**Kick-off: hull-washing robot**

Dry docks and paint contractors still wash ship hulls from cherry pickers. They want a tethered, wheeled robot that drives over the steel hull, in dock or above the waterline, and washes it with their own high-pressure water. We plan 100 a year. This is a professional machine in the upper-middle price range: cost counts, but a robot that falls off or floods costs more.

**What it must do**
- Work on vertical sides and under flat bottoms, carrying 15 kg of hanging hose and cable. Take friction on wet paint as 0.3.
- Cross weld beads 8 mm high, and bilges of 3 m radius taken square on.
- Wash 400 m² an hour on light slime, and travel at 0.4 m/s.
- Let the operator match grip and jet angle to the hull, using hand tools on site.
- Show the operator the work by video, with light.
- Stay put when power fails. No single fault in the stop circuit may keep it driving.

**Limits**
- 650 mm long, 650 mm wide and 600 mm high, with everything at its furthest reach; 65 kg without hose.
- Two lifting points, each good for 2,000 N upright and 1,000 N sideways.
- Salt water. IP68 to 40 m, because customers will later fit their own underwater tool at the front; leave mounting points for it.

**What it connects to**
- Pump: 350 bar, 40 L/min. Hose: DN10, 19 mm outside, with an M18 x 1.5 end to ISO 9974.
- Supply: 48 V DC from the quay, 1,000 W continuous.

**Who makes it**
We are a small machine builder with machining, sheet-metal and welding shops. Outside suppliers offer castings, forgings, extrusions, plastics and rubber moulding, forming, printing, gear cutting, coating and circuit boards.

## Design

**Staying on the wall**

The hull side decides the machine. At the mass limit, robot and hose weigh (65 + 15) × 9.81 = 785 N. With friction at 0.3, the tyres need at least 785 / 0.3 = 2,620 N of pressing force. Suction at 0.2 bar would need 0.13 m², a skirt 360 mm square that must seal over 8 mm welds while it moves. Permanent magnets need neither seal nor power, so a dead supply can't drop the robot. Magnets inside the wheels would fix the grip for good. I hang them under the axle instead, where the gap can be set.

Each drive wheel gets a magnet arc, curved about the axle so that its ends ramp up over obstacles. I estimate a pull of 1,630 N an arc at a set gap of 14 mm. The tyres sink under that pull, which leaves 10.5 mm on steel. My mass sum comes to about 57 kg (the specification carries a round 50), so the working load is 707 N with hose. Nose down, its centre of mass about 199 mm off the wall takes 707 × 199 / 260 = 541 N off the drive axle. The friction needed is 707 / (2 × 1,630 − 541) = 0.26. That is under 0.3, but not by much, so the gap closes to 12 or 10 mm for slimy hulls.

A jack screw moves each arc from 10 to 18 mm. It is geared to a hexagon behind the wheel drive, where a ratchet reaches it; one turn is 1.5 mm. Four 20 mm rods guide the arc. If it rides over a stud on one cheek, 3,000 N acts 72 mm off centre: 216 N·m, or 54 N·m a rod. The hollow foot, 18 by 10 mm, has a section modulus of 518 mm³, so it sees 104 MPa. 6061-T6 yields at about 240 MPa; for repeated hits, fatigue at the foot's shoulder has to be worked out.

**Rearing and turning**

A snagged hose is the other bad case. I limit the drives to 174 N m together, which is 1,160 N at the tyres. At the hose clamp, 346 mm up, that gives 401 N·m trying to lift the nose. Jets and weight bring it to about 490 N·m. Tail wheels like the front ones fit the length limit at about 210 mm behind the drive axle. Climbing an 8 mm weld there, they would raise that axle by 8 × 260 / 470 = 4.4 mm. The tyres sink only 3.5 mm, so they would lose their grip. A third magnet under the front axle pulls an estimated 2,580 N × 0.26 m = 671 N·m and adds no length. With 6 mm under the front wheels it still pulls an estimated 1,540 N, or 400 N·m; by the same fall-off, an 8 mm weld leaves about 1,300 N, or 340 N·m. Climbing asks 221, but a snag at that moment 490, so a tilt sensor stops the drives when the nose rises by 2 degrees more than the distance driven can explain, and a safety line on the lifting eyes backs the magnets up. If tests show the sensor too slow, the nose magnet must hold the 490 there too.

With that pull on them, plain front wheels would scrub in a turn: 2,580 × 0.3 × 0.26 = 201 N·m, out of the 1,630 × 0.3 × 0.469 = 229 N·m that the drive tyres can grip for. So the front wheels are bought 175 mm omni wheels on a fixed 20 mm axle. With every magnet under an axle, a bilge crossed square on hardly changes the gaps.

**Two drives in one width**

Climbing nose up, the wheels lift 707 N and push against about 148 N of jet recoil: 855 × 0.15 / 2 = 64 N·m each. With tyre drag I estimate 78 N·m. A frameless 400 W motor gives 1.27 N·m at 3,000 rpm. Through a 100:1 strain-wave set rated at 87 N·m, the 300 mm wheel turns at 30 rpm, or 0.47 m/s. This set is short enough for both drives to lie end to end on the axle line, each housing within 219 mm of the centre. The price is service: a drive comes out only together with its side plate.

The tyre stands outboard of its bearings, so the shaft runs in two 30206 taper rollers back to back. A spring-applied 1.5 N·m brake on the rotor holds 150 N·m at the wheel without power.

**Five jets that sweep**

At 350 bar water leaves at 265 m/s, so five 0.8 mm orifices use the 40 L/min and push back with 176 N. The outer jets land about 710 mm apart, but there are gaps of up to 258 mm between neighbours. More nozzles would need more pump. Instead the bar swings 20 degrees each way, which carries the jets 170 to 220 mm sideways at the hull. An actuator in a sealed can, rated at 24 N·m, turns it. Reversing a 7 kg bar, taken as 0.16 kg·m², from 180 degrees a second in 0.05 s asks 20 N·m.

The hose screws into a block that turns on the swing axis, so it doesn't whip with the bar. Each half of the bar tilts by hand between 10 and 40 degrees down, and a dog screw indexes it every 7 degrees. Water thrust on the 12 mm tilting joint is 35 × 113 = 3,960 N, so a split clamp hooks the two collars together. The centre jet stays at 33 degrees; a third tilting joint there would add seals, so I ask the buyer below.

**Materials and processes at 100 a year**

Castings would need patterns and still need boring. The frame is mostly laser-cut 6061 plate, drilled in jigs, dowelled and screwed. The drive housings are turned, with a bearing's seat and that of the gear or motor beside it cut in one chucking. Magnet cases are 316, which doesn't short the magnets, and so are the water parts, but for the bronze inlet block. Resin and the welded cases shut yokes and magnets off from the sea, and under water four zinc anodes protect the metal joined to them. The tyre earns a mould, because its lugs must grip wet paint. The cover is vacuum-formed ASA, with leaning walls and rounded edges. The camera pod's shell is printed nylon.

The lifting eyes show why a shape matters. 1,000 N sideways at the eye's centre, 85 mm above its post, is 85 N·m. A bare M12 thread would see about 900 MPa. A plain 16 mm shank in a socket takes it at about 210 MPa, where A4-70 yields at 450.

**Dry electronics, free cables**

Three servo drives and the power modules sit on the floor of a milled box, which carries their heat away; the controller board stands above them on spacers. The box's lid is ribbed for 0.5 MPa and has a port for a vacuum test after each opening. Wet-mate plugs serve both drives, the swing and the pod. The pod's cable has a free loop of about 240 mm, where swing and tilt need 177. Two stop loops each hold their own relay. Either relay removes torque from all three servo drives and power from the brakes.

**Building and servicing**

Each side plate is built with its drive, the base plate with its magnets, and the deck with box and nose. Sides go onto the base, and the deck assembly drops on top. Then come swing unit, cover, eyes, hose clamp and spray bar, and the wheels last. Two M5 screws free the whole bar from its shaft.

**Against the brief**

- Grip at friction 0.3: met on paper at 0.26 on a vertical side; under a flat bottom the three magnets pull 5,840 N against 707 N. The pulls are estimates, to be tested.
- Welds of 8 mm: the magnets clear them at the 14 mm setting (10.5 mm free, and still about 8.5 if the weld raises the pull to 3,000 N). Climbing over one on a wet, vertical side isn't met: it meets a 175 mm front wheel at a slope of 0.46 and asks 0.46 × (2,580 − 541) = 938 N, where the tyres have 0.3 × (3,260 + 541) − 707 = 433 N left. At 12 mm only 7.5 mm is left, so a slimy hull with high welds isn't covered. Both need arcs that pull harder at 10.5 mm free; their size and the drives' limit have to be worked out together with the snag case, and will cost mass. Whether the drives can then push the wheels over is to be tested. Over a weld the nose magnet can pull 3,400 N, or 1,700 N on each front wheel, which is rated at 160 kg (1,570 N). A weld met at a slant is worse: it lifts one front wheel, the other leaves the hull, and nose down the first bears up to 3,400 + 541 = 3,941 N, or 402 kg. The pull is an estimate, so wheels rated for at least 445 kg, a tenth more, must be bought and tested. Their rating waits for the arcs: to climb, the tyres must push with 938 + 707 = 1,645 N, and at that limit a snagged hose brings 1,645 × 0.346 + 90 = 659 N·m against the nose magnet's 671, so that magnet may have to grow and load them more.
- Bilge of 3 m: met; the hull tilts by 0.13 / 3 rad, or 2.5 degrees, under the front axle. That brings the nose magnet's edge about 1.4 mm closer and leaves over 9 mm.
- 400 m² an hour: 0.2 m/s × 0.71 m gives 511 on paper. The jets fly about 500 mm from tip to hull, and the robot moves about 90 mm during one full sweep there and back. Whether they clean at that range without leaving stripes is to be tested.
- Travel at 0.4 m/s: met, 0.47.
- Grip and jet angle by hand tools: met, except for the fixed centre jet. Question to the buyer: may that one stay at 33 degrees?
- Video and light: a camera and two lamps are drawn. The jets land up to 51 degrees below the camera, which tilts 25 down, so its order must name a lens that sees 26 degrees below its axis and 40 to each side. The lamps are dimmed to a third in air to stay cool.
- Holding without power: met by magnets (0.26, as above) and brakes, 2 × 150 N·m against 707 × 0.15 = 106. Stop circuit: two channels, to be tested.
- Size: met, about 530 × 550 × 500 mm of 650 × 650 × 600, with bar and pod at their furthest.
- Mass: met so far, about 57 kg by estimate; the stronger arcs and front wheels, and the nose magnet if it grows, have to fit in the 8 kg left.
- Lifting: met; the eyes are rated at 340 kg (3,335 N against 2,000), and the sideways case is worked above.
- IP68 to 40 m: housings and seals are designed for 50, to be tested. Plugs, cable entries, camera and lamps are specified without a depth; their orders must name it.
- Salt water: the anodes work only under water. In spray the bare aluminium frame sits against stainless screws, so it has to be anodised or its life tested.
- Front tool: met, with holes in the deck and threads in the front beam.
- Hose and pump: the hose's end fits the M18 x 1.5 inlet. At 350 bar that port's 4.5 mm wall sees about 91 MPa; the bronze's grade must be set for it, and the water parts pressure-tested.
- 1,000 W: washing takes 2 × 78 × 1.33 = 208 W at the wheels, about 420 W at half efficiency; with 144 W for the swing and 72 W for electronics that is well inside. Both drives at rated current take 960 W before swing and electronics, so their summed power must be capped in full-speed climbing; to be tested.
- Price: not costed; to be done before release.

Three more weak spots stay open. The magnets can't be switched off, so the robot goes on and off the hull over a plastic wedge. In carriage and storage they could crush a hand against steel, so each robot comes with a plastic tray whose floor holds the wheels 40 mm up, as the wedge does. The robot stands in it on its wheels, strapped down by the lifting eyes and the front beam, and all three magnets together then pull about 300 N. The tray stays on until the robot goes onto the wedge. Away from steel the robot rears on a ramp of about 20 degrees, or 8 with all the hose on it, so it is hoisted. And the high bar washes only in air.

The model below still lacks:

- the stronger arcs with their drive limit, a nose magnet that holds against it, and the stronger front wheels: no release without them
- the plastic wedge and the tray, which the robot can't be shipped without

design.py (build123d, millimetres) builds the pieces and their assembly, and ends with product, the parts list, where each made piece names the folder of its shop programs. Its other words: bodies: what moves as one, the first standing still; joins: how the copies of a body hold; joints: a tree, each at 0 in the pose drawn; stops: copies that meet at the end of a range; couples: gears, screws, belts and cables; rolls: how it runs on the floor; cables: drawn only; order: each copy with the way it comes from, and how far; show: about six seconds of the product at work; along: threaded on before the wire is fixed; yearly: how many are made in a year; spec: the ratings, loads, sizes and flows of such a product; drives: what moves each axis; tools: tool points with their payload. Part 1 of 4:

FILE: design.py
"""Wheeled magnetic hull-cleaning crawler. X is forward, Y left, Z away from the hull; the origin lies under the drive axle."""
from functools import cache
from math import acos, cos, degrees, pi, radians, sin, sqrt, tan

from build123d import *


SIDES = (1, -1)  # left, right
PITCH = {3: 0.5, 4: 0.7, 5: 0.8, 6: 1.0, 8: 1.25, 12: 1.75}  # ISO coarse threads
FINE = 1.5  # pitch of the water ports and the connectors
CLEARANCE = {3: 3.4, 4: 4.5, 5: 5.5, 6: 6.6, 8: 9.0}  # ISO 273 medium
SLIP, RUN, TIGHT, PRESS = 0.04, 0.08, 0.01, 0.04  # off a spigot, off a running shaft, on a bearing seat, on a pressed foot
EDGE_BREAK, SKIN_BREAK = 0.4, 0.25  # on the cut edges of pieces that are too large or too thin to tumble
GROOVE_W, GROOVE_DEEP = 2.65, 1.6  # for O-rings of 2 mm cord
BACKED_W, BACKUP_T = 4.15, 1.3  # the groove of an O-ring under water pressure, and its back-up ring

# Connectors: thread, flats of the flange, nose, sleeve of the plug
MICRO, POWER = (16, 24, 15.5, 22), (24, 36, 28, 36)
FLANGE_T, SEAT_FLAT, PLUG_TIP, GLAND_TIP, ELBOW_Z, ELBOW_TIP, ELBOW_ANGLE = 6, 32, 36, 16, 38, 24, 50

# Wheels; a wheel's and a drive's z runs outward from the robot's centre line
WHEEL_R, TYRE_W, TYRE_OUT, LUG_H, LUGS, LUG_DRAFT = 150, 57, 263, 6, 24, 28
RIM_D, RIM_BORE, DISC_IN, DISC_OUT = 258, 246, 230, 240
SPOKES, SPOKE_W, WINDOW_IN, WINDOW_OUT, WINDOW_R, SPOKE_ANGLE = 8, 17, 53, 116, 7, 27
WHEEL_PCD, PILOT_D, PILOT_PLAY, HUB_IN, HUB_OUT, CAP_OUT, BOLT_HEAD = 80, 60, 0.15, 220, 245.5, 250, 16
SHAFT_D, HUB_NECK, HUB_KEY, HUB_KEY_L, HUB_KEYWAY, HUB_BOLT_D, HUB_BOLT_SEAT, HUB_STUD, HUB_STUD_L = 30, 45, 221.5, 32, 3.3, 46, 239, 14, 19

# Wheel drive
CUP_END, CUP_D, CUP_BORE, PLUG_Z, PLUG_SEAT = 3, 80, 64, 19, 38
MOTOR_PLUG, MOTOR_PLUG_R = (22, 12, 10), 23
SHIELD_IN, SHIELD_OUT, SPIGOT, REAR_FLANGE_D, CUP_PCD = 45, 51, 7, 98, 88
STATOR_D, STATOR_IN, STATOR_OUT, ROTOR_IN, ROTOR_OUT, ROTOR_BORE = 69, 60, 90, 64, 86, 20
REAR_BEARING, FRONT_BEARING, PRELOAD_GAP = 43, 93, 0.7  # 6002, 15 x 32 x 9
BRAKE_D, BRAKE_IN, BRAKE_OUT, BRAKE_PCD, ENCODER_IN, ENCODER_PCD = 52, 21, 38, 44, 11, 28
LEAD_R, LEAD_HOLE, LEAD_ANGLES, PHASE_D = 28.5, 5, (-120, -90, -60), 2.4  # a phase lead is 1.5 mm2 in PTFE
SHELL_FLANGE, JOINT, JOINT_D, FLANGE_D, SHELL_PCD = 99, 109, 98, 120, 108
GEAR_D, GEAR_SEAT, GEAR_PCD, FLEX_BOSS, FLEX_SEAT, FLEX_PCD = 85, 119, 75, 139, 145, 30  # strain-wave set, size 25
WAVE_IN, WAVE_OUT, WAVE_KEY, BRAKE_KEY, KEYED_D = 104, 122, 113, 31, 12
INNER_BEARING, OUTER_BEARING, SEAL_IN, SEAL_D = 159, 204, 205, 65  # the backs of the two bearing cones; seals 45 x 65 x 7
TAPER_D, TAPER_CONE, TAPER_CUP, TAPER_W = 62, 16, 14, 17.25  # tapered roller bearing 30206
NOSE_D, NOSE_END, MOUNT_PCD = 76, 219, 94

# Frame
SIDE_IN, SIDE_T, SIDE_END = 162, 20, 134
BASE_Z, BASE_T, BASE_X, BASE_REAR, BASE_SCREWS_X, BASE_DOWELS_X = 77, 12, 58, -72, (-50, -9, 9, 50), (-62, 0)
BOSS_D, BOSS_H, BASE_WAIST, BASE_RIB, RIB_END = 31, 8, 48, 12, 55
REAR_BAR_X, REAR_BAR_W, REAR_BAR_T, REAR_SCREWS_X = -124, 30, 20, (-126, -115)
DECK_Z, DECK_T, DECK_SCREWS_X, DECK_DOWEL_X = 190, 12, (80, 122), 101
DECK_TOP = DECK_Z + DECK_T
PILLAR_Y, PILLAR_D, PIN_D, PIN_L, PIN_DEEP = 118, 20, 6, 20, 11
EYE_FOOT, EYE_FOOT_T, EYE_SCREW, EYE_POST_D, EYE_POST_TOP, EYE_SEAT = 256, 14, 23, 26, 296, 274
EAR_REAR, EAR_FRONT, EAR_TOP, LUG_ROOT, LUG_BOTTOM, LUG_SCREWS_Z, LUG_TAPER_Z = -132, -108, 266, 26, 213, (224, 254), 284
HOSE_POST_T, HOSE_FOOT_T, HOSE_FEET_X, FRAME_ANODE_X, FRAME_ANODE_Y, CLIP_Y, CLIP_REACH = 15, 7, (-17, 24), -120, 100, -73, 9
DECK_NOSE, DECK_HALF, ARM_Y, ARM_SCREWS_X, BEAM_SCREW_X = 274, 75, 58, (68, 104, 150, 196, 232), 263
BEAM_TOP, BEAM_W, BEAM_H, BEAM_HALF, BEAM_POCKET, LEG_T, LEG_SCREWS_Z = 165, 30, 40, 130, 18, 15, (155, 135)
OMNI_X, OMNI_R, OMNI_Y, OMNI_ROW, OMNI_OUT, AXLE_D, AXLE_LEAD, ROLLERS = 260, 87.5, 177, 14, 204, 20, 0.4, 8
FRONT_BAR_Z, FRONT_BAR_T, FRONT_BAR_W, FRONT_BAR_HALF, FRONT_HOLES_X, EAR_Y, BRACE_Y = 302, 20, 25, 130, 71, 46, 26
EYE_X, EYE_Y, EYE_Z, EYE_SHANK = -5, SIDE_IN + SIDE_T / 2, 381, 16
LUG_X, LUG_Y, LUG_Z, LUG_W, LUG_T = -122, 149, 311, 18, 6
HOSE_X, HOSE_Z, HOSE_BAR_Z, HOSE_BAR_T, HOSE_BAR_W, HOSE_POST_Y = -90, 346, 321, 8, 22, 45
HOSE_BORE, HOSE_MOUTH = 18.6, 1.5  # squeezes a DN10 hose of 19 mm

COVER_X, COVER_Y, COVER_HEM, COVER_EAVE, COVER_R, COVER_T = 142, 192, 145, 280, 20, 3
COVER_TOP = 326  # the roof may keep the full 5.2 of its sheet and then still passes 2.8 under the swinging bar
COVER_DRAFT = 1.2  # the upright walls lean for the forming tool
ARCH_HALF, ARCH_TOP, NOTCH_X, NOTCH_HALF, AXLE_NOTCH_R, COVER_SCREW_Y = 33, 241, 45, 80, 58, 134
DISH_Y, DISH_R, DISH_DEEP = 125, 80, 6  # two dishes in the front hip clear the inner nozzles at their steepest and at full swing

# Magnet arcs about the drive axle. The gaps are those of the robot off the hull; on it, each tyre sinks under its arc's pull.
# The friction is what holds robot and hose (707 N) nose down on a wall, where 540 N leave the drive axle; wet paint gives 0.3 to 0.4:
#   gap as set     10       12       14       18
#   gap on steel   5        7.5      10.5     15
#   pull an arc    2600 N   2100 N   1630 N   1140 N
#   friction       0.15     0.19     0.26     level steel only
# One setting serves a whole hull: 14, which passes a 10 mm weld, or 12 on slime. A bilge is crossed square, each magnet under its own axle at its set gap.
ARC_GAP, GAP_DOWN, GAP_UP = 14, 4, 4
ARC_Y, ARC_W, ARC_R, ARC_HALF, CHEEK_T, CHEEK_R, SKIN_T = 115, 150, 140, 60, 3, 104, 1
ARC_Z, ARC_IN = ARC_R + ARC_GAP, ARC_W - 2 * CHEEK_T
YOKE_T, YOKE_HALF, SHIM_T = 5, 28, 1
MAGNET_T, MAGNET_POLE, MAGNET_SIDE, MAGNET_ANGLE, MAGNET_ROWS, BOND = 22, 53, 35, 18, 3, 0.2  # a Halbach row along the axle
RESIN_T, RESIN_HALF = 1.5, 29.5
YOKE_R, YOKE_W, BRIDGE_W = ARC_R - SKIN_T - MAGNET_T - YOKE_T, ARC_IN - 2 * RESIN_T, ARC_IN - 2 * SHIM_T
END_BAR_T, END_BAR_W, END_BAR_R, END_BAR_ANGLE, DRAIN_R, DRAIN_ANGLE = 6, 22, 127, 57, 133, 33
BRIDGE_Z, BRIDGE_T, BRIDGE_X, BRIDGE_END, BRIDGE_SCREW_X, BRIDGE_SEAT = 53, 10, 42, 32, 25, 18
BRIDGE_TOP = BRIDGE_Z + BRIDGE_T
# Four rods bear 3000 N under one cheek, 220 N m, with 105 MPa at their feet and 41 MPa on their bushes
ROD_X, ROD_Y, ROD_D, ROD_BORE, ROD_L, BUSH_D, BUSH_FLANGE = 28, 31, 20, 10, 28, 24, 1.5
JACK_D, JACK_HEAD, JACK_HEX, JACK_TIP, END_PLAY, GAP_STOP_Y = 16, 4, 13, 49.5, 0.2, -45
MODULE, BACKLASH, GEAR_TEETH, IDLER_TEETH, PINION_TEETH, TOOTH_W, PINION_TOP, PINION_HEX_L = 1.5, 0.08, 32, 20, 28, 8, 102, 10
IDLER_X, PINION_REACH, PINION_ANGLE = -MODULE * (GEAR_TEETH + IDLER_TEETH) / 2, MODULE * (IDLER_TEETH + PINION_TEETH) / 2, 360 / IDLER_TEETH
BASE_TOP, GEAR_Z = BASE_Z + BASE_T, BASE_Z - END_PLAY - TOOTH_W
NUT_PROUD, GAP_STOP_L = GEAR_Z - GAP_UP - BRIDGE_TOP, BASE_TOP + GAP_DOWN - BRIDGE_TOP

# Nose magnet under the omni axle. On steel it rides 11 high and pulls 2580 N, which the omni wheels bear, and holds 670 N m against rearing.
# A hose snagged at the drives' limit (401), the jets (57) and the weight under a bottom (33) ask 491 N m.
# Climbing asks 850 N of it; with 6 mm under the omni wheels it still pulls 1540 N.
# The robot is driven on and off the hull over a plastic wedge 40 high, on which all three magnets together pull about 300 N
NOSE_GAP, NOSE_YOKE_T, NOSE_SCREW_X, NOSE_SCREW_Z, NOSE_TAB = 12, 5, 20, 58, 10
BLOCK_L, BLOCK_T, POLE_W, BETWEEN_W, POLES = 70, 25, 55, 40, 3
GUARD_FLAT, GUARD_R, RAMP_ANGLE, RAMP_RISE = BLOCK_L / 2 + 1.5, 2, 35, 12
NOSE_YOKE_Z, NOSE_ROW, NOSE_IN = NOSE_GAP + SKIN_T + BLOCK_T, POLES * POLE_W + (POLES - 1) * (BETWEEN_W + 2 * BOND), BEAM_HALF - CHEEK_T
NOSE_YOKE_L, GUARD_TOP, GUARD_HALF = round(NOSE_ROW), NOSE_YOKE_Z + NOSE_YOKE_T + 2.5, GUARD_FLAT + RAMP_RISE / tan(radians(RAMP_ANGLE))

# Swing unit; its z is the robot's
SWING_X, SWING_RANGE = 112, 20
POST_X, POST_FRONT, POST_Y, POST_TOP, POST_BASE, POST_FOOT, POST_D, POST_FILLET, FLUTE_X = 29, 37, 42, 320, 276, 258, 100, 7.5, 8
CAN_D, CAN_SPIGOT, CAN_BOTTOM, CAN_PCD, CAN_PLUG_Z, CAN_SEAT = 82, 80, 184, 91, 226, 39
DECK_HOLE_D = CAN_D + 6
ACTUATOR_SEAT, ACTUATOR_PCD, LOW_BEARING, TOP_BEARING, SWING_KEY = 268, 62, 273, 295, 254  # 7204, 20 x 47 x 14
SWING_END_D, SWING_KEY_L, STOP_R, STOP_ANGLE, STOP_SLOT = 17, 20, 30, 45, 10.6

# Spray bar
SADDLE_Z, SADDLE_T, SADDLE_ARM, DOWEL_X, DOWEL_D, SADDLE_PILOT, TEE_SCREW_X, TEE_SCREW_Y = 331, 8, 18, -16, 5, 8, 9.5, 13.5
SADDLE_TOP = SADDLE_Z + SADDLE_T
LANCE_X, LANCE_Z, TILT, TILT_RANGE, SPLAY = 135, 356, 33, (-23, 7), 15  # 10 to 40 degrees down; a steeper nozzle would meet the cover at full swing
PIPE_D, PIPE_BORE, NECK_D, TEE_HALF, TEE_BORE, TEE_SINK, INLET_BORE = 22, 6, 18, 18, 16, 5, 8
TEE_REAR, TEE_ARM, TEE_TOP, TEE_DUCT, SPINDLE_DEEP, STOPPER_L = -34, 11, 24, 17.5, 3, 6  # from the lance axis; the arm reaches back over the inlet block
INLET_Z, INLET_H, INLET_W, INLET_REAR, INLET_NECK, INLET_R, INLET_CHAMFER = 353, 27, 28, -25, -8, 11, 5
INLET_SEALS, INLET_RANGE, INLET_FLANK, SPINDLE_AIR = 9, 37, 73, 0.3  # the block stays with the hose while the bar swings on its spindle
SWIVEL_D, SWIVEL_L, COLLAR_D, CHAMBER_D, CHAMBER_L = 12, 11, 21, 21.3, 13  # a split coupling inside each clamp
CLAMP_Y, CLAMP_L, CLAMP_W, CLAMP_H, CLAMP_STEP, CLAMP_SCREW, CLAMP_CORNER = 33.5, 25, 50, 17, 9, 18, 4
RAIL_W, RAIL_T, DISC_Y, DISC_T, DISC_R = 24, 6, 140, 4, 31
RAIL_Z = LANCE_Z + CLAMP_H
LOCK_R, LOCK_ANGLE, INDEX_R, INDEX_END, TAB_T, TAB_SCREWS = 17.5, 35, 23, 158, 4.5, (172, 183)
RING_R, RING_PITCH, RING_HOLE, DOG_L = 26.5, 14, 3.6, 2.5
DOG_ANGLE = 2.75 * RING_PITCH  # the hub's two ears stand five and a half holes apart, so the lance indexes every 7 degrees: 12, 19, 26, 33 and 40 down
BANJO_Y, BANJO_W, BANJO_D, BLOCK_Y, BLOCK, BLOCK_IN, SOCKET = 83, 24, 32, 181, 33, 163, 5
PORT_SEAT, WASHER_T, PORT, STUD_L, PORT_DEEP = 24, 1.5, 14, 12, 13  # ISO 9974 ports and studs M14 x 1.5, with bonded seals
CENTRE_SEAT = 32  # the centre nozzle stands further out, so that a spanner on its hexagon clears saddle and post
HEX_AF, HEX_END, BODY_D, BODY_END, CONE_D, CONE_THREAD, TIP, TIP_D, JET_SEAT = 32, 42, 46, 68, 58, 42, 156, 22, 52
CONE_CORE = CONE_THREAD - FINE

# Camera pod; its origin is the pivot
POD_X, POD_Y, POD_Z, POD_TILT, POD_RANGE = 146, -82, 426, 5, 20
POD_ROWS = [(-9, 51, 13, 45), (-5, 55, 10, 49), (32, 58, 8, 55), (68, 58, 7, 57)]  # x, half width, bottom, top
POD_WALL, POD_FACE_X, POD_FACE_T, CAMERA_Z, LAMP_Y, LAMP_Z, FACE_SCREW_Y, FACE_SCREW_Z = 3, 56, 5, 32, 39, 25, 22, 43.5
SINK_L, SINK_Z, SINK_T, SINK_SCREW_Z, FINS, FIN_T, FIN_H, OUTER_FIN_H, FIN_PITCH, SCREW_BOSS = 30, 8, 5, 16, 11, 2, 15, 6, 8, (14, 9)
SINK_W = (FINS - 1) * FIN_PITCH + FIN_T
FORK_HALF, FORK_T, FORK_SCREW, POD_STOP_R, STUB_Z, INSERT_HOLE = 27, 3, 7, 11, 27, 4.9
FORK_LEG = [(-RAIL_W / 2, 0), (RAIL_W / 2, 0), (RAIL_W / 2, 18, 10), (17.5, 36, 10), (17.5, 53.5, 6), (4.5, 53.5, 6), (4.5, 44, 6), (-RAIL_W / 2, 20, 10)]

# Electronics box; its origin is the middle of its underside
BOX_X, BOX_L, BOX_W, BOX_H, BOX_RIM, RIM_H, BOX_WALL, BOX_FLOOR, BOX_CORNER = -35, 186, 210, 72, 14, 13, 6, 10, 11
LID_T, LID_RIB, CORD, CORD_W, CORD_DEEP, CORD_OFF, LID_EDGE = 6, 10, 3, 4, 2.4, 3.5, 4.5
LID_SCREWS = [(side * (BOX_L / 2 - LID_EDGE), y) for side in SIDES for y in (-84, -28, 28, 84)] + [(x, side * (BOX_W / 2 - LID_EDGE)) for x in (-56, 0, 56) for side in SIDES]
BOX_FEET = [(-86, -28), (-86, 28), (86, -78), (86, 78)]
FLOOR_PLUG, SIDE_PLUG_X, SIDE_PLUG_Z, TETHER_Z, TEST_PORT = (-52, 70), 55, 40, 21, (55, 0)
TETHER_FLANGE, TETHER_FLANGE_T, TETHER_HOLES = (46, 36), 4, (36, 26)
# Bought modules on its floor: length, width and height with their terminals, and where they stand
MODULES = {"Servo drive": ((47, 32, 28), [(-8, 72), (52, 34), (-8, -72)]), "Converter": ((37, 62, 23), [(52, -20)]), "Contactor": ((46, 32, 40), [(-51, -32)]),
           "Precharge unit": ((45, 25, 26), [(-2, -39)]), "Shunt regulator": ((44, 74, 32), [(-2, 14)]), "Fuse holder": ((45, 40, 26), [(-51, 33)]),
           "Ethernet switch": ((50, 24, 20), [(47, -77)]), "Leak probe": ((36, 16, 12), [(47, 78)])}
STRIP, MODULE_EAR, EAR_T = 8, 4, 2
BOARD, BOARD_L, BOARD_W, BOARD_HOLES, BOARD_T, STANDOFF = (43, 0), 66, 130, (44, 118), 1.6, 36
BOARD_PLUGS = {"supply": (-11, 49), "link": (18, -47), "left brake": (-27, 37), "leak": (-27, 23), "stop": (-27, 9), "contactor": (-27, -5), "right brake": (-27, -19),
               "left drive": (0, 59), "swing drive": (27, 24), "right drive": (0, -59), "pod": (27, -24)}

X, Y, Z = Vector(1, 0, 0), Vector(0, 1, 0), Vector(0, 0, 1)
UP, DOWN = (Align.CENTER, Align.CENTER, Align.MIN), (Align.CENTER, Align.CENTER, Align.MAX)


# ---------------------------------------------------------------- features

def polar(radius, angle):
    return radius * cos(radians(angle)), radius * sin(radians(angle))


def facing(normal, *points):
    """Places on a face; z points out of it, as a screw's head does."""
    return [Location(Plane(point, z_dir=normal)) for point in points]


def bolt_circle(count, diameter, z, normal=Z, start=0):
    return facing(normal, *[(*polar(diameter / 2, start + 360 * k / count), z) for k in range(count)])


def half_section(*corners):
    """The sketch of a turned piece from its corners: (diameter, z) or (diameter, z, chamfer)."""
    at, points = [Vector(c[0] / 2, c[1]) for c in corners], []
    for k, corner in enumerate(corners):
        neighbours = (at[k - 1], at[(k + 1) % len(at)])
        points += [at[k] + (n - at[k]).normalized() * corner[2] for n in neighbours] if len(corner) > 2 else [at[k]]
    with BuildSketch(Plane.XZ) as sketch:
        with BuildLine():
            Polyline(*points, close=True)
        make_face()
    return sketch.sketch


def outline(*corners, plane=Plane.XY):
    """The sketch of a plate from its corners: (x, y) or (x, y, radius)."""
    with BuildSketch() as sketch:
        with BuildLine():
            Polyline(*[c[:2] for c in corners], close=True)
        make_face()
        for corner in corners:
            if len(corner) > 2:
                fillet(sketch.vertices().sort_by_distance((*corner[:2], 0))[0], corner[2])
    return plane * sketch.sketch


def both_sides(*corners):
    """The corners of one half, followed by their mirror images across the x axis."""
    return [*corners, *[(c[0], -c[1], *c[2:]) for c in reversed(corners)]]


def sector(inner, outer, half):
    """The sketch of an arc that hangs below the origin."""
    with BuildSketch() as sketch:
        with BuildLine():
            CenterArc((0, 0), inner, 270 - half, 2 * half)
            CenterArc((0, 0), outer, 270 - half, 2 * half)
            for end in (270 - half, 270 + half):
                Line(polar(inner, end), polar(outer, end))
        make_face()
    return sketch.sketch


def arc_slot(radius, start, span, width):
    """The sketch of a slot round the origin."""
    with BuildSketch() as sketch:
        SlotArc(CenterArc((0, 0), radius, start, span, mode=Mode.PRIVATE), width)
    return sketch.sketch


def gear_face(teeth):
    """The sketch of a spur gear with involute teeth of 20 degrees; one tooth lies on +x."""
    pitch, involute = MODULE * teeth / 2, lambda angle: tan(angle) - angle
    base, tip, root = pitch * cos(radians(20)), pitch + MODULE, pitch - 1.25 * MODULE
    half = lambda r: degrees((pi * MODULE / 2 - BACKLASH) / (2 * pitch) + involute(radians(20)) - involute(acos(min(1, base / r))))
    with BuildSketch() as tooth:
        with BuildLine():
            for way in SIDES:
                flank = [polar(r, way * half(r)) for r in (max(base, root), pitch, tip)]
                ThreePointArc(*flank)
                Polyline((root - 1, 0), polar(root - 0.5, way * half(root)), flank[0])
            CenterArc((0, 0), tip, -half(tip), 2 * half(tip))
        make_face()
    with BuildSketch() as gear:
        Circle(root)
        with PolarLocations(0, teeth):
            add(tooth.sketch)
    return gear.sketch


def seal_groove(diameter, middle, way=1, width=GROOVE_W):
    """Four corners of an O-ring groove in a spigot."""
    root, near, far = diameter - 2 * GROOVE_DEEP, middle - way * width / 2, middle + way * width / 2
    return (diameter, near), (root, near), (root, far), (diameter, far)


def holes(where, diameter, depth):
    with Locations(*where):
        Cylinder(diameter / 2, depth, align=DOWN, mode=Mode.SUBTRACT)


def drilled(where, diameter, depth):
    """Blind holes that end in the drill's point."""
    holes(where, diameter, depth)
    point = diameter / 2 / tan(radians(70))
    with Locations(*[at * Pos(0, 0, -depth) for at in where]):
        Cone(0, diameter / 2, point, align=DOWN, mode=Mode.SUBTRACT)


def tapped(where, size, depth, pitch=None):
    """Blind threads, with two pitches of core hole under them."""
    pitch = pitch or PITCH[size]
    drilled(where, size - pitch, depth + 2 * pitch)
    holes(where, size, depth)


def countersunk(where, size, depth):
    """For ISO 10642 screws."""
    holes(where, CLEARANCE[size], depth)
    with Locations(*where):
        Cone(size / 2, 1.12 * size, 0.62 * size, align=DOWN, mode=Mode.SUBTRACT)


def lead_in(where, diameter, size):
    """A chamfer at the mouth of a bore."""
    with Locations(*where):
        Cone(diameter / 2, diameter / 2 + size, size, align=DOWN, mode=Mode.SUBTRACT)


def keyseat(diameter, middle, width, length, depth, way=1):
    """For a DIN 6885 A key, on the +x or the -x side of a shaft along z."""
    with BuildSketch(Plane.YZ.offset(way * (diameter / 2 - depth))) as sketch:
        with Locations((0, middle)):
            SlotOverall(length, width - 2 * TIGHT, rotation=90)
    extrude(sketch.sketch, amount=way * (depth + 1), mode=Mode.SUBTRACT)


def keyway(diameter, start, end, width, depth):
    with Locations((0, 0, start)):
        Box(diameter / 2 + depth, width, end - start, align=(Align.MIN, Align.CENTER, Align.MIN), mode=Mode.SUBTRACT)


# ---------------------------------------------------------------- standard parts

def hex_socket(top, flats, depth):
    with BuildSketch(Plane.XY.offset(top)) as sketch:
        RegularPolygon(flats / 2, 6, major_radius=False)
    extrude(sketch.sketch, amount=-depth, mode=Mode.SUBTRACT)


@cache
def make_cap_screw(size, length):
    head, flats = {3: (5.5, 2.5), 4: (7, 3), 5: (8.5, 4), 6: (10, 5), 8: (13, 6)}[size]
    with BuildPart() as screw:
        revolve(half_section((0, -length), (size, -length, size / 10), (size, 0), (head, 0), (head, size, size / 10), (0, size)), Axis.Z)
        hex_socket(size, flats, 0.55 * size)
    return screw.part


@cache
def make_wheel_bolt():
    """M8 x 20, with a long round head."""
    with BuildPart() as bolt:
        revolve(half_section((0, -20), (8, -20, 0.8), (8, 0), (13, 0), (13, BOLT_HEAD, 0.8), (0, BOLT_HEAD)), Axis.Z)
        hex_socket(BOLT_HEAD, 6, 6)
    return bolt.part


@cache
def make_dog_screw():
    """ISO 4028 M5 x 16; its origin is the shoulder behind the dog point."""
    with BuildPart() as screw:
        revolve(half_section((0, -DOG_L), (3.5, -DOG_L, 0.3), (3.5, 0), (5, 0), (5, 16 - DOG_L, 0.4), (0, 16 - DOG_L)), Axis.Z)
        hex_socket(16 - DOG_L, 2.5, 3)
    return screw.part


@cache
def make_test_plug():
    """Its O-ring lies in a groove under the head"""
    with BuildPart() as plug:
        revolve(half_section((0, -10), (8, -10, 0.8), (8, 0), (14, 0), (14, 4, 0.5), (0, 4)), Axis.Z)
        hex_socket(4, 4, 3.5)
    return plug.part


@cache
def make_stopper():
    """An expander plug, drawn as set."""
    with BuildPart() as plug:
        revolve(half_section((0, -STOPPER_L), (PIPE_BORE + 0.08, -STOPPER_L, 0.4), (PIPE_BORE + 0.08, 0), (4, 0), (4, -0.8), (0, -0.8)), Axis.Z)
    return plug.part


@cache
def make_cable_clip():
    with BuildPart() as clip:
        with BuildSketch(Plane.XZ):
            with Locations((-4.5, 0)):
                Rectangle(CLIP_REACH + 4.5, 1.6, align=Align.MIN)
            with Locations((CLIP_REACH, 3.2)):
                Circle(3)
                Circle(2, mode=Mode.SUBTRACT)
        extrude(amount=5, both=True)
        holes(facing(Z, (0, 0, 1.6)), CLEARANCE[4], 1.6)
    return clip.part


@cache
def make_sunk_screw(size, length):
    flats = {3: 2, 4: 2.5, 5: 3, 6: 4, 8: 5}[size]
    with BuildPart() as screw:
        revolve(half_section((0, -length), (size, -length, size / 10), (size, -0.62 * size), (2.24 * size, 0), (0, 0)), Axis.Z)
        hex_socket(0, flats, 0.44 * size)
    return screw.part


@cache
def make_button_screw(size, length):
    head, flats = {3: (5.7, 2), 4: (7.6, 2.5), 5: (9.5, 3), 6: (10.5, 4)}[size]
    with BuildPart() as screw:
        revolve(half_section((0, -length), (size, -length, size / 10), (size, 0), (head, 0), (head, 0.08 * size), (0.9 * head, 0.22 * size),
                             (0.7 * head, 0.43 * size), (0.48 * head, 0.55 * size), (0, 0.55 * size)), Axis.Z)
        hex_socket(0.55 * size, flats, 0.33 * size)
    return screw.part


@cache
def make_ring(bore, diameter, width):
    """A washer, a sealing washer or a spring's envelope."""
    with BuildPart() as ring:
        revolve(half_section((bore, 0), (diameter, 0), (diameter, width), (bore, width)), Axis.Z)
    return ring.part


@cache
def make_inner_ring(bore, diameter, width):
    shoulder = bore + 0.32 * (diameter - bore)
    with BuildPart() as ring:
        revolve(half_section((bore, 0, 0.3), (shoulder, 0), (shoulder, width), (bore, width, 0.3)), Axis.Z)
    return ring.part


@cache
def make_outer_ring(bore, diameter, width):
    shoulder = bore + 0.32 * (diameter - bore) + 0.4
    with BuildPart() as ring:
        revolve(half_section((shoulder, 0), (diameter, 0, 0.3), (diameter, width, 0.3), (shoulder, width)), Axis.Z)
    return ring.part


@cache
def make_taper_cone():
    """With its rollers; z runs from its back face toward the cup."""
    rollers = TAPER_W - TAPER_CUP
    with BuildPart() as cone:
        revolve(half_section((SHAFT_D, 0, 1), (42, 0), (42, rollers - 1), (57, rollers), (57 - (TAPER_CONE - rollers) / 2, TAPER_CONE - 1), (40, TAPER_CONE - 1), (40, TAPER_CONE),
                             (SHAFT_D, TAPER_CONE, 0.3)), Axis.Z)
    return cone.part


@cache
def make_taper_cup():
    front = TAPER_W - TAPER_CUP
    with BuildPart() as cup:
        revolve(half_section((57.2, front), (TAPER_D, front, 0.3), (TAPER_D, TAPER_W, 1), (57.2 - TAPER_CUP / 2, TAPER_W)), Axis.Z)
    return cup.part


@cache
def make_preload_spring():
    """A disc spring 1.1 high when free; drawn a little into the outer ring that it presses on."""
    rim = PRELOAD_GAP + 0.2
    with BuildPart() as spring:
        revolve(half_section((20.4, 0), (31.7, rim - 0.4), (31.7, rim), (20.4, 0.4)), Axis.Z)
    return spring.part


@cache
def make_o_ring(bore, cord=2):
    with BuildPart() as ring:
        Torus((bore + cord) / 2, cord / 2)
    return ring.part


@cache
def make_lip_seal(shaft, diameter):
    with BuildPart() as seal:
        revolve(half_section((diameter, 0, 0.4), (diameter, 7), (diameter - 3, 7), (diameter - 3, 2), (shaft + 4, 2), (shaft + 4, 6),
                             (shaft + 1, 6), (shaft - 0.6, 5), (shaft - 0.6, 4), (shaft + 1.5, 0)), Axis.Z)
    return seal.part


@cache
def make_circlip(bore, diameter, thickness):
    with BuildPart() as clip:
        with BuildSketch():
            Circle(diameter / 2)
            Circle(bore / 2, mode=Mode.SUBTRACT)
            Rectangle(diameter, bore / 5, align=(Align.MIN, Align.CENTER), mode=Mode.SUBTRACT)
        extrude(amount=thickness)
    return clip.part


@cache
def make_backup_ring():
    """Its scarf cut is drawn square"""
    with BuildPart() as ring:
        revolve(half_section((8.8, 0), (SWIVEL_D, 0), (SWIVEL_D, BACKUP_T), (8.8, BACKUP_T)), Axis.Z, revolution_arc=358)
    return ring.part


@cache
def make_key(width, length, height=None):
    with BuildPart() as key:
        with BuildSketch(Plane.YZ):
            SlotOverall(length, width, rotation=90)
        extrude(amount=height or width)
    return key.part


@cache
def make_dowel(diameter, length):
    with BuildPart() as pin:
        revolve(half_section((0, 0), (diameter, 0, diameter / 10), (diameter, length, diameter / 10), (0, length)), Axis.Z)
    return pin.part


@cache
def make_insert():
    """Heat-set; drawn at its core, without the knurl that melts into the boss"""
    with BuildPart() as insert:
        revolve(half_section((4, -6), (5, -6), (5, 0), (4, 0)), Axis.Z)
    return insert.part


def hex_flange(flats):
    """A bulkhead's flange. The O-ring's groove in its face, which leaves a lip of 1.2 or more, is left out"""
    with BuildSketch() as flange:
        RegularPolygon(flats / 2, 6, major_radius=False)
    extrude(flange.sketch, amount=FLANGE_T)


@cache
def make_socket(size, wall):
    """Wet-mate bulkhead, with a key that clocks its plug."""
    thread, flats, nose, _ = size
    with BuildPart() as socket:
        revolve(half_section((0, -wall), (thread, -wall, 0.5), (thread, 0), (nose, 0), (nose, FLANGE_T + 14, 0.5), (0, FLANGE_T + 14)), Axis.Z)
        hex_flange(flats)
        with Locations((nose / 2, 0, FLANGE_T)):
            Box(2, 2, 12, align=UP)
    return socket.part


def plug_socket(nose):
    holes(facing(-Z, (0, 0, FLANGE_T)), nose, 14)
    keyway(nose, FLANGE_T, FLANGE_T + 12, 2, 1)


@cache
def make_plug():
    *_, nose, sleeve = MICRO
    with BuildPart() as plug:
        revolve(half_section((0, FLANGE_T), (sleeve, FLANGE_T, 0.5), (sleeve, 25, 1), (nose, 25), (10, PLUG_TIP), (0, PLUG_TIP)), Axis.Z)
        plug_socket(nose)
    return plug.part


@cache
def make_drive_plug():
    """Moulded on a wheel drive's cable, which leaves it at a right angle."""
    *_, nose, sleeve = POWER
    with BuildPart() as plug:
        revolve(half_section((0, FLANGE_T), (sleeve, FLANGE_T, 0.5), (sleeve, 26, 1), (sleeve - 4, 26), (sleeve - 4, ELBOW_Z + 10, 3), (0, ELBOW_Z + 10)), Axis.Z)
        with Locations(*facing(X, (0, 0, ELBOW_Z))):
            Cylinder(7, ELBOW_TIP, align=UP)
        plug_socket(nose)
    return plug.part


@cache
def make_penetrator():
    """Potted on the other end of a wheel drive's cable."""
    thread, flats, *_ = MICRO
    with BuildPart() as penetrator:
        revolve(half_section((0, -6), (thread, -6, 0.5), (thread, 0), (18, 0), (18, GLAND_TIP, 1), (0, GLAND_TIP)), Axis.Z)
        hex_flange(flats)
    return penetrator.part


@cache
def make_motor_plug():
    """Joins the penetrator's cores to the leads of motor, brake and encoder; drawn mated."""
    with BuildPart() as plug:
        Box(*MOTOR_PLUG, align=UP)
        chamfer(plug.edges().filter_by(Axis.X).group_by(Axis.Z)[-1], 1)
    return plug.part


@cache
def make_lead_plug():
    """Ends the swing actuator's lead, and latches into the back of its bulkhead; a flat clocks it."""
    with BuildPart() as plug:
        revolve(half_section((0, -13), (14, -13, 0.5), (14, -6), (0, -6)), Axis.Z)
        split(bisect_by=Plane.YZ.offset(-6))
    return plug.part


@cache
def make_nut():
    """ISO 4032 M6."""
    with BuildPart() as nut:
        with BuildSketch():
            RegularPolygon(5, 6, major_radius=False)
        extrude(amount=5.2)
        revolve(half_section((6, 0), (11.6, 0, 0.7), (11.6, 5.2, 0.7), (6, 5.2)), Axis.Z, mode=Mode.INTERSECT)
    return nut.part


# ---------------------------------------------------------------- wheels

WHEEL_BOLTS, HUB_SEAL = bolt_circle(4, WHEEL_PCD, DISC_OUT), HUB_BOLT_SEAT + 3


@cache
def make_tyre():
    """Staggered chevron lugs, with the draft that a mould in segments needs."""
    half = TYRE_W / 2
    with BuildPart() as tyre:
        for way in (1, -1):
            foot = outline((12, way * (half + 11)), (47, way * (half + 11)), (-3, -way * 9), (-25, way * 1), plane=Plane.YZ.offset(WHEEL_R - LUG_H - 4))
            lug = extrude(foot, amount=LUG_H + 4.5, dir=X, taper=LUG_DRAFT, mode=Mode.PRIVATE)
            with PolarLocations(0, LUGS, start_angle=way * 90 / LUGS):
                add(lug)
        Cylinder(WHEEL_R - LUG_H, TYRE_W)
        Cylinder(WHEEL_R, TYRE_W, mode=Mode.INTERSECT)
        Cylinder(RIM_D / 2, TYRE_W, mode=Mode.SUBTRACT)
    return tyre.part


@cache
def make_rim():
    inside = TYRE_OUT - TYRE_W
    with BuildPart() as rim:
        revolve(half_section((PILOT_D, DISC_IN, 1), (RIM_BORE, DISC_IN, 3), (RIM_BORE, inside, 1), (RIM_D, inside), (RIM_D, TYRE_OUT),
                             (RIM_BORE, TYRE_OUT, 1), (RIM_BORE, DISC_OUT, 3), (PILOT_D, DISC_OUT, 0.5)), Axis.Z)
        with BuildSketch(Plane.XY.offset(DISC_IN)) as windows:
            Circle(WINDOW_OUT)
            Circle(WINDOW_IN, mode=Mode.SUBTRACT)
            with PolarLocations(WINDOW_OUT / 2, SPOKES):
                Rectangle(WINDOW_OUT + 10, SPOKE_W, mode=Mode.SUBTRACT)
            fillet(windows.vertices(), WINDOW_R)
        extrude(amount=DISC_OUT - DISC_IN, mode=Mode.SUBTRACT)
        chamfer(rim.edges(Select.LAST).filter_by(Plane.XY), EDGE_BREAK)
        holes(WHEEL_BOLTS, CLEARANCE[8], DISC_OUT - DISC_IN)
    return rim.part


@cache
def make_hub():
    """Two keys drive it. Its hard-chromed neck runs in the seals and bears on the outer cone"""
    with BuildPart() as hub:
        revolve(half_section((SHAFT_D, OUTER_BEARING, 0.5), (HUB_NECK - 3, OUTER_BEARING), (HUB_NECK - SLIP, OUTER_BEARING + 3), (HUB_NECK - SLIP, HUB_IN), (96, HUB_IN, 1), (96, DISC_IN, 0.5),
                             (PILOT_D - PILOT_PLAY, DISC_IN), (PILOT_D - PILOT_PLAY, HUB_OUT, 1), (HUB_BOLT_D, HUB_OUT, 0.8), (HUB_BOLT_D, HUB_BOLT_SEAT), (SHAFT_D, HUB_BOLT_SEAT)), Axis.Z)
        with Locations((0, 0, OUTER_BEARING)):
            Box(SHAFT_D + 2 * HUB_KEYWAY, 8, HUB_BOLT_SEAT - OUTER_BEARING, align=UP, mode=Mode.SUBTRACT)
        holes(bolt_circle(4, WHEEL_PCD, DISC_IN), 8, DISC_IN - HUB_IN)
    return hub.part


@cache
def make_hub_bolt():
    """Draws hub, cones and spacer up against the shaft's shoulder, and seals the hub's bore. A four-pin driver turns it"""
    head, seat, top = HUB_BOLT_D - RUN, HUB_BOLT_SEAT, CAP_OUT - 4.2
    with BuildPart() as bolt:
        revolve(half_section((0, seat - HUB_STUD_L), (HUB_STUD, seat - HUB_STUD_L, 1), (HUB_STUD, seat - 2.65), (11.8, seat - 2.65), (11.8, seat), (head, seat, 0.5),
                             *seal_groove(head, HUB_SEAL), (head, top, 0.5), (0, top)), Axis.Z)
        tapped(facing(Z, (0, 0, top)), 5, 10)
        drilled(bolt_circle(4, 30, top), 5.1, 3.5)
    return bolt.part


@cache
def make_hub_cap():
    with BuildPart() as cap:
        revolve(half_section((0, CAP_OUT - 4), (PILOT_D + 1, CAP_OUT - 4), (PILOT_D + 1, DISC_OUT), (66, DISC_OUT), (66, CAP_OUT, 2), (0, CAP_OUT)), Axis.Z)
        countersunk(facing(Z, (0, 0, CAP_OUT)), 5, 4)
    return cap.part


@cache
def make_omni_wheel():
    """Two staggered rows of barrel rollers, each between two lugs on crossed ribs. The rollers turn freely; they are drawn in one with the wheel"""
    roller_r, roller_half, pin = 13, 19, 24
    track = OMNI_R - roller_r
    with BuildPart() as wheel:
        Cylinder(26, 4 * OMNI_ROW - 4)
        for row, start in ((OMNI_ROW, 0), (-OMNI_ROW, 180 / ROLLERS)):
            with BuildSketch(Plane.XY.offset(row - 10)):
                with PolarLocations(0, ROLLERS, start_angle=start + 180 / ROLLERS):
                    add(outline(*both_sides((54, 1.5), (70, 7), (83, 11.5, 3))))
                    for way in (1, -1):
                        add(outline((60, way * 2), (14, way * 21), (13, way * 18.5), (58, -way * 0.5)))
            extrude(amount=20)
            with BuildSketch(Plane.YZ.offset(track)) as barrel:
                with BuildLine():
                    end = sqrt(OMNI_R ** 2 - roller_half ** 2) - track
                    ThreePointArc((-roller_half, end), (0, roller_r), (roller_half, end))
                    Polyline((roller_half, end), (roller_half, 2), (pin, 2), (pin, 0), (-pin, 0), (-pin, 2), (-roller_half, 2), (-roller_half, end))
                make_face()
            roller = revolve(axis=Axis((track, 0, 0), Y), mode=Mode.PRIVATE)
            with Locations((0, 0, row)), PolarLocations(0, ROLLERS, start_angle=start):
                add(roller)
        Cylinder(13.1, 5 * OMNI_ROW, mode=Mode.SUBTRACT)
        with Locations((0, 0, -2 * OMNI_ROW)):
            Cylinder(16.3, 6, align=UP, mode=Mode.SUBTRACT)
    return wheel.part


@cache
def make_omni_sleeve():
    inside = BEAM_HALF + LEG_T - OMNI_Y
    with BuildPart() as sleeve:
        revolve(half_section((AXLE_D, inside, 0.5), (32, inside), (32, 5.8 - 2 * OMNI_ROW), (26, 5.8 - 2 * OMNI_ROW), (26, OMNI_OUT - OMNI_Y), (AXLE_D, OMNI_OUT - OMNI_Y)), Axis.Z)
    return sleeve.part


@cache
def make_omni_cap():
    with BuildPart() as cap:
        revolve(half_section((0, 0), (46, 0), (46, 5, 1), (0, 5)), Axis.Z)
        countersunk(facing(Z, (0, 0, 5)), 6, 5)
    return cap.part


@cache
def make_axle():
    """The second leg slides over it before it is screwed on; the end caps then locate it."""
    half = OMNI_OUT - 0.5
    with BuildPart() as axle:
        revolve(half_section((0, -half), (AXLE_D - SLIP, -half, AXLE_LEAD), (AXLE_D - SLIP, half, AXLE_LEAD), (0, half)), Axis.Z)
        tapped(facing(Z, (0, 0, half)) + facing(-Z, (0, 0, -half)), 6, 14)
    return axle.part


# ---------------------------------------------------------------- wheel drive

CUP_SCREWS = bolt_circle(6, CUP_PCD, SHIELD_IN - 6, -Z, 30)
SHELL_SCREWS = bolt_circle(6, SHELL_PCD, SHELL_FLANGE, -Z)
GEAR_SCREWS = bolt_circle(16, GEAR_PCD, JOINT, -Z)
FLEX_SCREWS = bolt_circle(8, FLEX_PCD, FLEX_BOSS, -Z)
BRAKE_SCREWS = bolt_circle(3, BRAKE_PCD, BRAKE_IN, -Z)
ENCODER_SCREWS = bolt_circle(2, ENCODER_PCD, BRAKE_IN - 3, -Z, 90)
MOUNT_SCREWS = bolt_circle(6, MOUNT_PCD, SIDE_IN + SIDE_T)
CUP_PLUG = facing(-X, (-PLUG_SEAT, 0, PLUG_Z))
LEADS = [polar(LEAD_R, angle) for angle in LEAD_ANGLES]


def sunk_by(where, depth):
    """The same places, on the next face down."""
    return [at * Pos(0, 0, -depth) for at in where]


@cache
def make_carrier():
    """Seats: circular spline, the cups of two 30206 back to back against one shoulder, two seals 45 x 65 x 7."""
    inner, outer, seat = INNER_BEARING + TAPER_W, OUTER_BEARING - TAPER_W, TAPER_D - TIGHT
    with BuildPart() as carrier:
        revolve(half_section((JOINT_D, JOINT, 1), (FLANGE_D, JOINT, 0.5), (FLANGE_D, 127, 2), (84, 127), (84, 148), (108, 148, 1), (108, SIDE_IN, 0.5),
                             (NOSE_D - SLIP, SIDE_IN), (NOSE_D - SLIP, NOSE_END, 1), (SEAL_D, NOSE_END, 1), (SEAL_D, SEAL_IN), (seat, SEAL_IN, 0.5),
                             (seat, outer), (54, outer), (54, inner), (seat, inner), (seat, INNER_BEARING, 1), (67, INNER_BEARING), (67, GEAR_SEAT), (GEAR_D, GEAR_SEAT), (GEAR_D, JOINT + SPIGOT + 0.5, 0.5),
                             (JOINT_D, JOINT + SPIGOT + 0.5)), Axis.Z)
        tapped(sunk_by(SHELL_SCREWS, JOINT - SHELL_FLANGE), 5, 12)
        tapped(sunk_by(GEAR_SCREWS, GEAR_SEAT - JOINT), 4, 11.5)
        holes(sunk_by(MOUNT_SCREWS, SIDE_T), 8, 14)
    return carrier.part


@cache
def make_motor_shell():
    """Seats: stator, and the front 6002, which slides in and is held by retaining compound."""
    spigot, seat = JOINT_D - SLIP, FRONT_BEARING + 9
    with BuildPart() as shell:
        revolve(half_section((STATOR_D, SHIELD_OUT, 1), (REAR_FLANGE_D, SHIELD_OUT, 0.5), (REAR_FLANGE_D, 61), (CUP_D - 2, 61), (CUP_D - 2, SHELL_FLANGE),
                             (FLANGE_D, SHELL_FLANGE), (FLANGE_D, JOINT, 0.5), (spigot, JOINT), *seal_groove(spigot, JOINT + SPIGOT / 2), (spigot, JOINT + SPIGOT, 0.8),
                             (88, JOINT + SPIGOT), (88, seat + 2), (28, seat + 2), (28, seat), (32 + 2 * TIGHT, seat), (32 + 2 * TIGHT, FRONT_BEARING, 0.5), (62, FRONT_BEARING),
                             (62, STATOR_OUT), (STATOR_D, STATOR_OUT)), Axis.Z)
        holes(SHELL_SCREWS, CLEARANCE[5], JOINT - SHELL_FLANGE)
        holes(sunk_by(CUP_SCREWS, 12), 4, 10)
    return shell.part


@cache
def make_shield():
    """Carries the brake and passes the stator's leads. The rear 6002 floats in it against a disc spring."""
    spigot, seat = STATOR_D - SLIP, REAR_BEARING - PRELOAD_GAP
    with BuildPart() as shield:
        revolve(half_section((18, BRAKE_OUT), (spigot, BRAKE_OUT, 0.8), *seal_groove(spigot, SHIELD_IN - SPIGOT / 2), (spigot, SHIELD_IN), (REAR_FLANGE_D, SHIELD_IN, 0.5),
                             (REAR_FLANGE_D, SHIELD_OUT, 0.5), (spigot, SHIELD_OUT), *seal_groove(spigot, SHIELD_OUT + SPIGOT / 2), (spigot, SHIELD_OUT + SPIGOT, 0.8),
                             (63, SHIELD_OUT + SPIGOT), (63, REAR_BEARING + 9), (32 + 2 * TIGHT, REAR_BEARING + 9, 0.5), (32 + 2 * TIGHT, seat), (18, seat)), Axis.Z)
        holes(sunk_by(CUP_SCREWS, 6), CLEARANCE[4], SHIELD_OUT - SHIELD_IN)
        tapped(sunk_by(BRAKE_SCREWS, BRAKE_OUT - BRAKE_IN), 3, 9)
        holes(facing(-Z, *[(x, y, BRAKE_OUT) for x, y in LEADS]), LEAD_HOLE, REAR_BEARING + 9 - BRAKE_OUT)
    return shield.part


@cache
def make_lead_bush():
    collar = REAR_BEARING + 9
    with BuildPart() as bush:
        revolve(half_section((PHASE_D + 0.2, BRAKE_OUT), (LEAD_HOLE + 0.05, BRAKE_OUT), (LEAD_HOLE + 0.05, collar), (5.8, collar), (5.8, collar + 1), (PHASE_D + 0.2, collar + 1)), Axis.Z)
    return bush.part


def connector_seat(where, wall):
    """A flat and an M16 x 1.5 thread for a bulkhead."""
    with Locations(*where):
        Box(SEAT_FLAT, SEAT_FLAT, 5, align=UP, mode=Mode.SUBTRACT)
    holes(where, MICRO[0], wall)


@cache
def make_motor_cup():
    step = BRAKE_OUT - 0.5
    with BuildPart() as cup:
        revolve(half_section((0, CUP_END), (CUP_D, CUP_END, 2), (CUP_D, SHIELD_IN - 6), (REAR_FLANGE_D, SHIELD_IN - 6, 0.5), (REAR_FLANGE_D, SHIELD_IN, 0.5),
                             (STATOR_D, SHIELD_IN, 1), (STATOR_D, step), (CUP_BORE, step), (CUP_BORE, CUP_END + 5), (0, CUP_END + 5)), Axis.Z)
        holes(CUP_SCREWS, CLEARANCE[4], 6)
        connector_seat(CUP_PLUG, 10)
    return cup.part


@cache
def make_output_shaft():
    """Seats: flexspline, the cones of two 30206, the hub with two keys DIN 6885 A 8 x 7."""
    seat, end, tip = SHAFT_D + TIGHT, SHAFT_D - 2 * TIGHT, HUB_BOLT_SEAT - 0.5
    with BuildPart() as shaft:
        revolve(half_section((0, FLEX_SEAT - 4), (20 - SLIP, FLEX_SEAT - 4, 0.5), (20 - SLIP, FLEX_SEAT), (44, FLEX_SEAT, 0.5), (44, INNER_BEARING - 1), (39, INNER_BEARING - 1), (39, INNER_BEARING),
                             (seat, INNER_BEARING), (seat, OUTER_BEARING - 1), (end, OUTER_BEARING - 1), (end, tip, 0.8), (0, tip)), Axis.Z)
        tapped(sunk_by(FLEX_SCREWS, FLEX_SEAT - FLEX_BOSS), 6, 9.5)
        tapped(facing(Z, (0, 0, tip)), HUB_STUD, HUB_STUD_L + 2, FINE)
        for way in SIDES:
            keyseat(SHAFT_D, HUB_KEY, 8, HUB_KEY_L, 4, way)
    return shaft.part

@cache
def make_rotor_shaft():
    """Seats: encoder disc, brake hub, two 6002, rotor, wave generator."""
    seat, rotor, keyed, shoulder = 15 + TIGHT, ROTOR_BORE - SLIP, KEYED_D - SLIP, REAR_BEARING + 9
    with BuildPart() as shaft:
        revolve(half_section((0, ENCODER_IN + 1), (8 - SLIP, ENCODER_IN + 1, 0.5), (8 - SLIP, BRAKE_IN), (keyed, BRAKE_IN, 0.5), (keyed, BRAKE_OUT), (seat, BRAKE_OUT, 0.5),
                             (seat, shoulder), (rotor, shoulder, 0.5), (rotor, ROTOR_OUT), (24, ROTOR_OUT), (24, STATOR_OUT, 0.5), (19, STATOR_OUT), (19, FRONT_BEARING),
                             (seat, FRONT_BEARING), (seat, WAVE_IN, 0.3), (keyed, WAVE_IN), (keyed, WAVE_OUT - 0.5, 0.5), (0, WAVE_OUT - 0.5)), Axis.Z)
        keyseat(KEYED_D, WAVE_KEY, 4, 12, 2.5)
        keyseat(KEYED_D, BRAKE_KEY, 4, 10, 2.5)
        tapped(facing(Z, (0, 0, WAVE_OUT - 0.5)), 4, 10)
    return shaft.part


@cache
def make_spacer(bore, diameter, width):
    with BuildPart() as spacer:
        revolve(half_section((bore, 0, 0.3), (diameter, 0, 0.3), (diameter, width, 0.3), (bore, width, 0.3)), Axis.Z)
    return spacer.part


def make_wheel_inner_spacer():
    """Faced to suit its pair of bearings, so that they close with 0.03 of preload."""
    return make_spacer(SHAFT_D + 0.2, 38, OUTER_BEARING - INNER_BEARING - 2 * TAPER_CONE)


@cache
def make_stator():
    """Laminations with twelve wound teeth."""
    with BuildPart() as stator:
        revolve(half_section((42, ROTOR_IN), (STATOR_D - SLIP, ROTOR_IN, 0.3), (STATOR_D - SLIP, STATOR_OUT, 0.3), (63, STATOR_OUT), (63, ROTOR_OUT), (42, ROTOR_OUT)), Axis.Z)
        with Locations((0, 0, STATOR_IN)), PolarLocations(26, 12):
            Box(8, 9, STATOR_OUT - STATOR_IN, align=UP)
    return stator.part


@cache
def make_rotor():
    """A steel hub with ten magnets."""
    with BuildPart() as rotor:
        revolve(half_section((ROTOR_BORE, ROTOR_IN), (35, ROTOR_IN), (35, ROTOR_OUT), (ROTOR_BORE, ROTOR_OUT, 0.5)), Axis.Z)
        with Locations((0, 0, ROTOR_IN)), PolarLocations(18.2, 10):
            Box(3.6, 9, ROTOR_OUT - ROTOR_IN, align=UP)
    return rotor.part


@cache
def make_circular_spline():
    with BuildPart() as spline:
        revolve(half_section((63, JOINT), (GEAR_D - SLIP, JOINT), (GEAR_D - SLIP, GEAR_SEAT, 0.5), (63, GEAR_SEAT)), Axis.Z)
        holes(GEAR_SCREWS, CLEARANCE[4], GEAR_SEAT - JOINT)
    return spline.part


@cache
def make_flexspline():
    with BuildPart() as cup:
        revolve(half_section((60.4, JOINT), (62.6, JOINT), (62.6, GEAR_SEAT), (62, GEAR_SEAT), (62, FLEX_BOSS + 1), (40, FLEX_BOSS + 1), (40, FLEX_SEAT), (20, FLEX_SEAT),
                             (20, FLEX_BOSS), (60.4, FLEX_BOSS)), Axis.Z)
        holes(FLEX_SCREWS, CLEARANCE[6], FLEX_SEAT - FLEX_BOSS)
    return cup.part


@cache
def make_wave_generator():
    with BuildPart() as wave:
        revolve(half_section((KEYED_D, WAVE_IN, 0.3), (24, WAVE_IN), (24, JOINT + 2), (45, JOINT + 2), (45, JOINT), (60, JOINT), (60, JOINT + 9, 0.5), (45, JOINT + 9), (45, JOINT + 7),
                             (24, JOINT + 7), (24, WAVE_OUT), (KEYED_D, WAVE_OUT)), Axis.Z)
        keyway(KEYED_D, WAVE_IN, WAVE_OUT, 4, 1.8)
    return wave.part


@cache
def make_brake():
    """Magnet body, armature and back plate of a spring-applied brake."""
    with BuildPart() as brake:
        revolve(half_section((20, BRAKE_IN), (BRAKE_D, BRAKE_IN, 0.5), (BRAKE_D, BRAKE_OUT), (20, BRAKE_OUT), (20, BRAKE_OUT - 2), (39, BRAKE_OUT - 2), (39, BRAKE_OUT - 5), (20, BRAKE_OUT - 5)), Axis.Z)
        holes(BRAKE_SCREWS, CLEARANCE[3], BRAKE_OUT - BRAKE_IN)
        holes(sunk_by(ENCODER_SCREWS, 3), 3, 7)
    return brake.part


@cache
def make_brake_disc():
    with BuildPart() as disc:
        revolve(half_section((KEYED_D, BRAKE_OUT - 13), (19, BRAKE_OUT - 13), (19, BRAKE_OUT - 4.8), (38, BRAKE_OUT - 4.8), (38, BRAKE_OUT - 2.2), (19, BRAKE_OUT - 2.2), (19, BRAKE_OUT), (KEYED_D, BRAKE_OUT)), Axis.Z)
        keyway(KEYED_D, BRAKE_OUT - 13, BRAKE_OUT, 4, 1.8)
    return disc.part


@cache
def make_encoder():
    with BuildPart() as head:
        revolve(half_section((0, ENCODER_IN - 1), (21, ENCODER_IN - 1, 0.5), (21, BRAKE_IN - 3), (35, BRAKE_IN - 3), (35, BRAKE_IN), (18, BRAKE_IN), (18, ENCODER_IN + 0.5), (0, ENCODER_IN + 0.5)), Axis.Z)
        with Locations((14, 0, BRAKE_IN - 3)):
            Box(7, 10, 5, align=DOWN)
        holes(ENCODER_SCREWS, CLEARANCE[3], 3)
    return head.part


@cache
def make_encoder_disc():
    with BuildPart() as disc:
        revolve(half_section((8, ENCODER_IN + 2), (17, ENCODER_IN + 2), (17, ENCODER_IN + 4), (13, ENCODER_IN + 4), (13, BRAKE_IN), (8, BRAKE_IN)), Axis.Z)
    return disc.part


# ---------------------------------------------------------------- frame

SIDE_SCREWS = {"base": [(x, BASE_Z + BASE_T / 2) for x in BASE_SCREWS_X], "rear bar": [(x, DECK_TOP - REAR_BAR_T / 2) for x in REAR_SCREWS_X]}
RODS = [(x, y) for x in (-ROD_X, ROD_X) for y in (-ROD_Y, ROD_Y)]
BOX_SCREWS = [(BOX_X + x, y) for x, y in BOX_FEET]
PINIONS = [(IDLER_X + x, side * ARC_Y + y) for side in SIDES for x, y in [polar(PINION_REACH, 180 + side * PINION_ANGLE)]]
HOSE_FOOT, LUG_SPACER_T = DECK_TOP + BOX_H + LID_T + LID_RIB, SIDE_IN - LUG_Y - LUG_T / 2


@cache
def make_side_plate():
    """Drawn in the robot's x and z. Dowels locate base plate and deck; the rear ear takes a tether lug"""
    foot, mid, seat = BASE_Z - 1, SIDE_T / 2, EYE_SCREW + 10
    with BuildPart() as plate:
        extrude(outline((BASE_REAR, foot, 12), (BASE_X, foot, 4), (64, 132, 20), (SIDE_END, 160, 8), (SIDE_END, DECK_Z), (54, DECK_Z, 4), (EYE_X + seat, 222, 20), (EYE_X + seat, EYE_FOOT, 2),
                        (EYE_X - seat, EYE_FOOT, 2), (EYE_X - seat, 204, 12), (EAR_FRONT + 10, 194, 12), (EAR_FRONT, EAR_TOP, 4), (EAR_REAR, EAR_TOP, 4), (-SIDE_END, 176, 8), (-64, 148, 20)),
                amount=SIDE_T, dir=Z)
        holes(facing(Z, (0, WHEEL_R, SIDE_T)), NOSE_D, SIDE_T)
        holes(facing(Z, (EYE_X, 226, SIDE_T), (-70, 176, SIDE_T), (-44, 106, SIDE_T), (42, 106, SIDE_T)), 20, SIDE_T)
        holes([Pos(0, WHEEL_R, -SIDE_IN) * at for at in MOUNT_SCREWS], CLEARANCE[8], SIDE_T)
        holes(facing(Z, *[(x, z, SIDE_T) for row in SIDE_SCREWS.values() for x, z in row]), CLEARANCE[6], SIDE_T)
        holes(facing(Z, *[(x, BASE_Z + BASE_T / 2, SIDE_T) for x in BASE_DOWELS_X]), PIN_D + 2 * TIGHT, SIDE_T)
        holes(facing(Z, *[(LUG_X, z, SIDE_T) for z in LUG_SCREWS_Z]), 8, SIDE_T)
        tapped(facing(Y, *[(x, DECK_Z, mid) for x in DECK_SCREWS_X]), 8, 20)
        drilled(facing(Y, (DECK_DOWEL_X, DECK_Z, mid)), PIN_D - 2 * TIGHT, PIN_DEEP + 1)
        tapped(facing(Y, *[(EYE_X + way * EYE_SCREW, EYE_FOOT, mid) for way in SIDES]), 8, 18)
    return plate.part
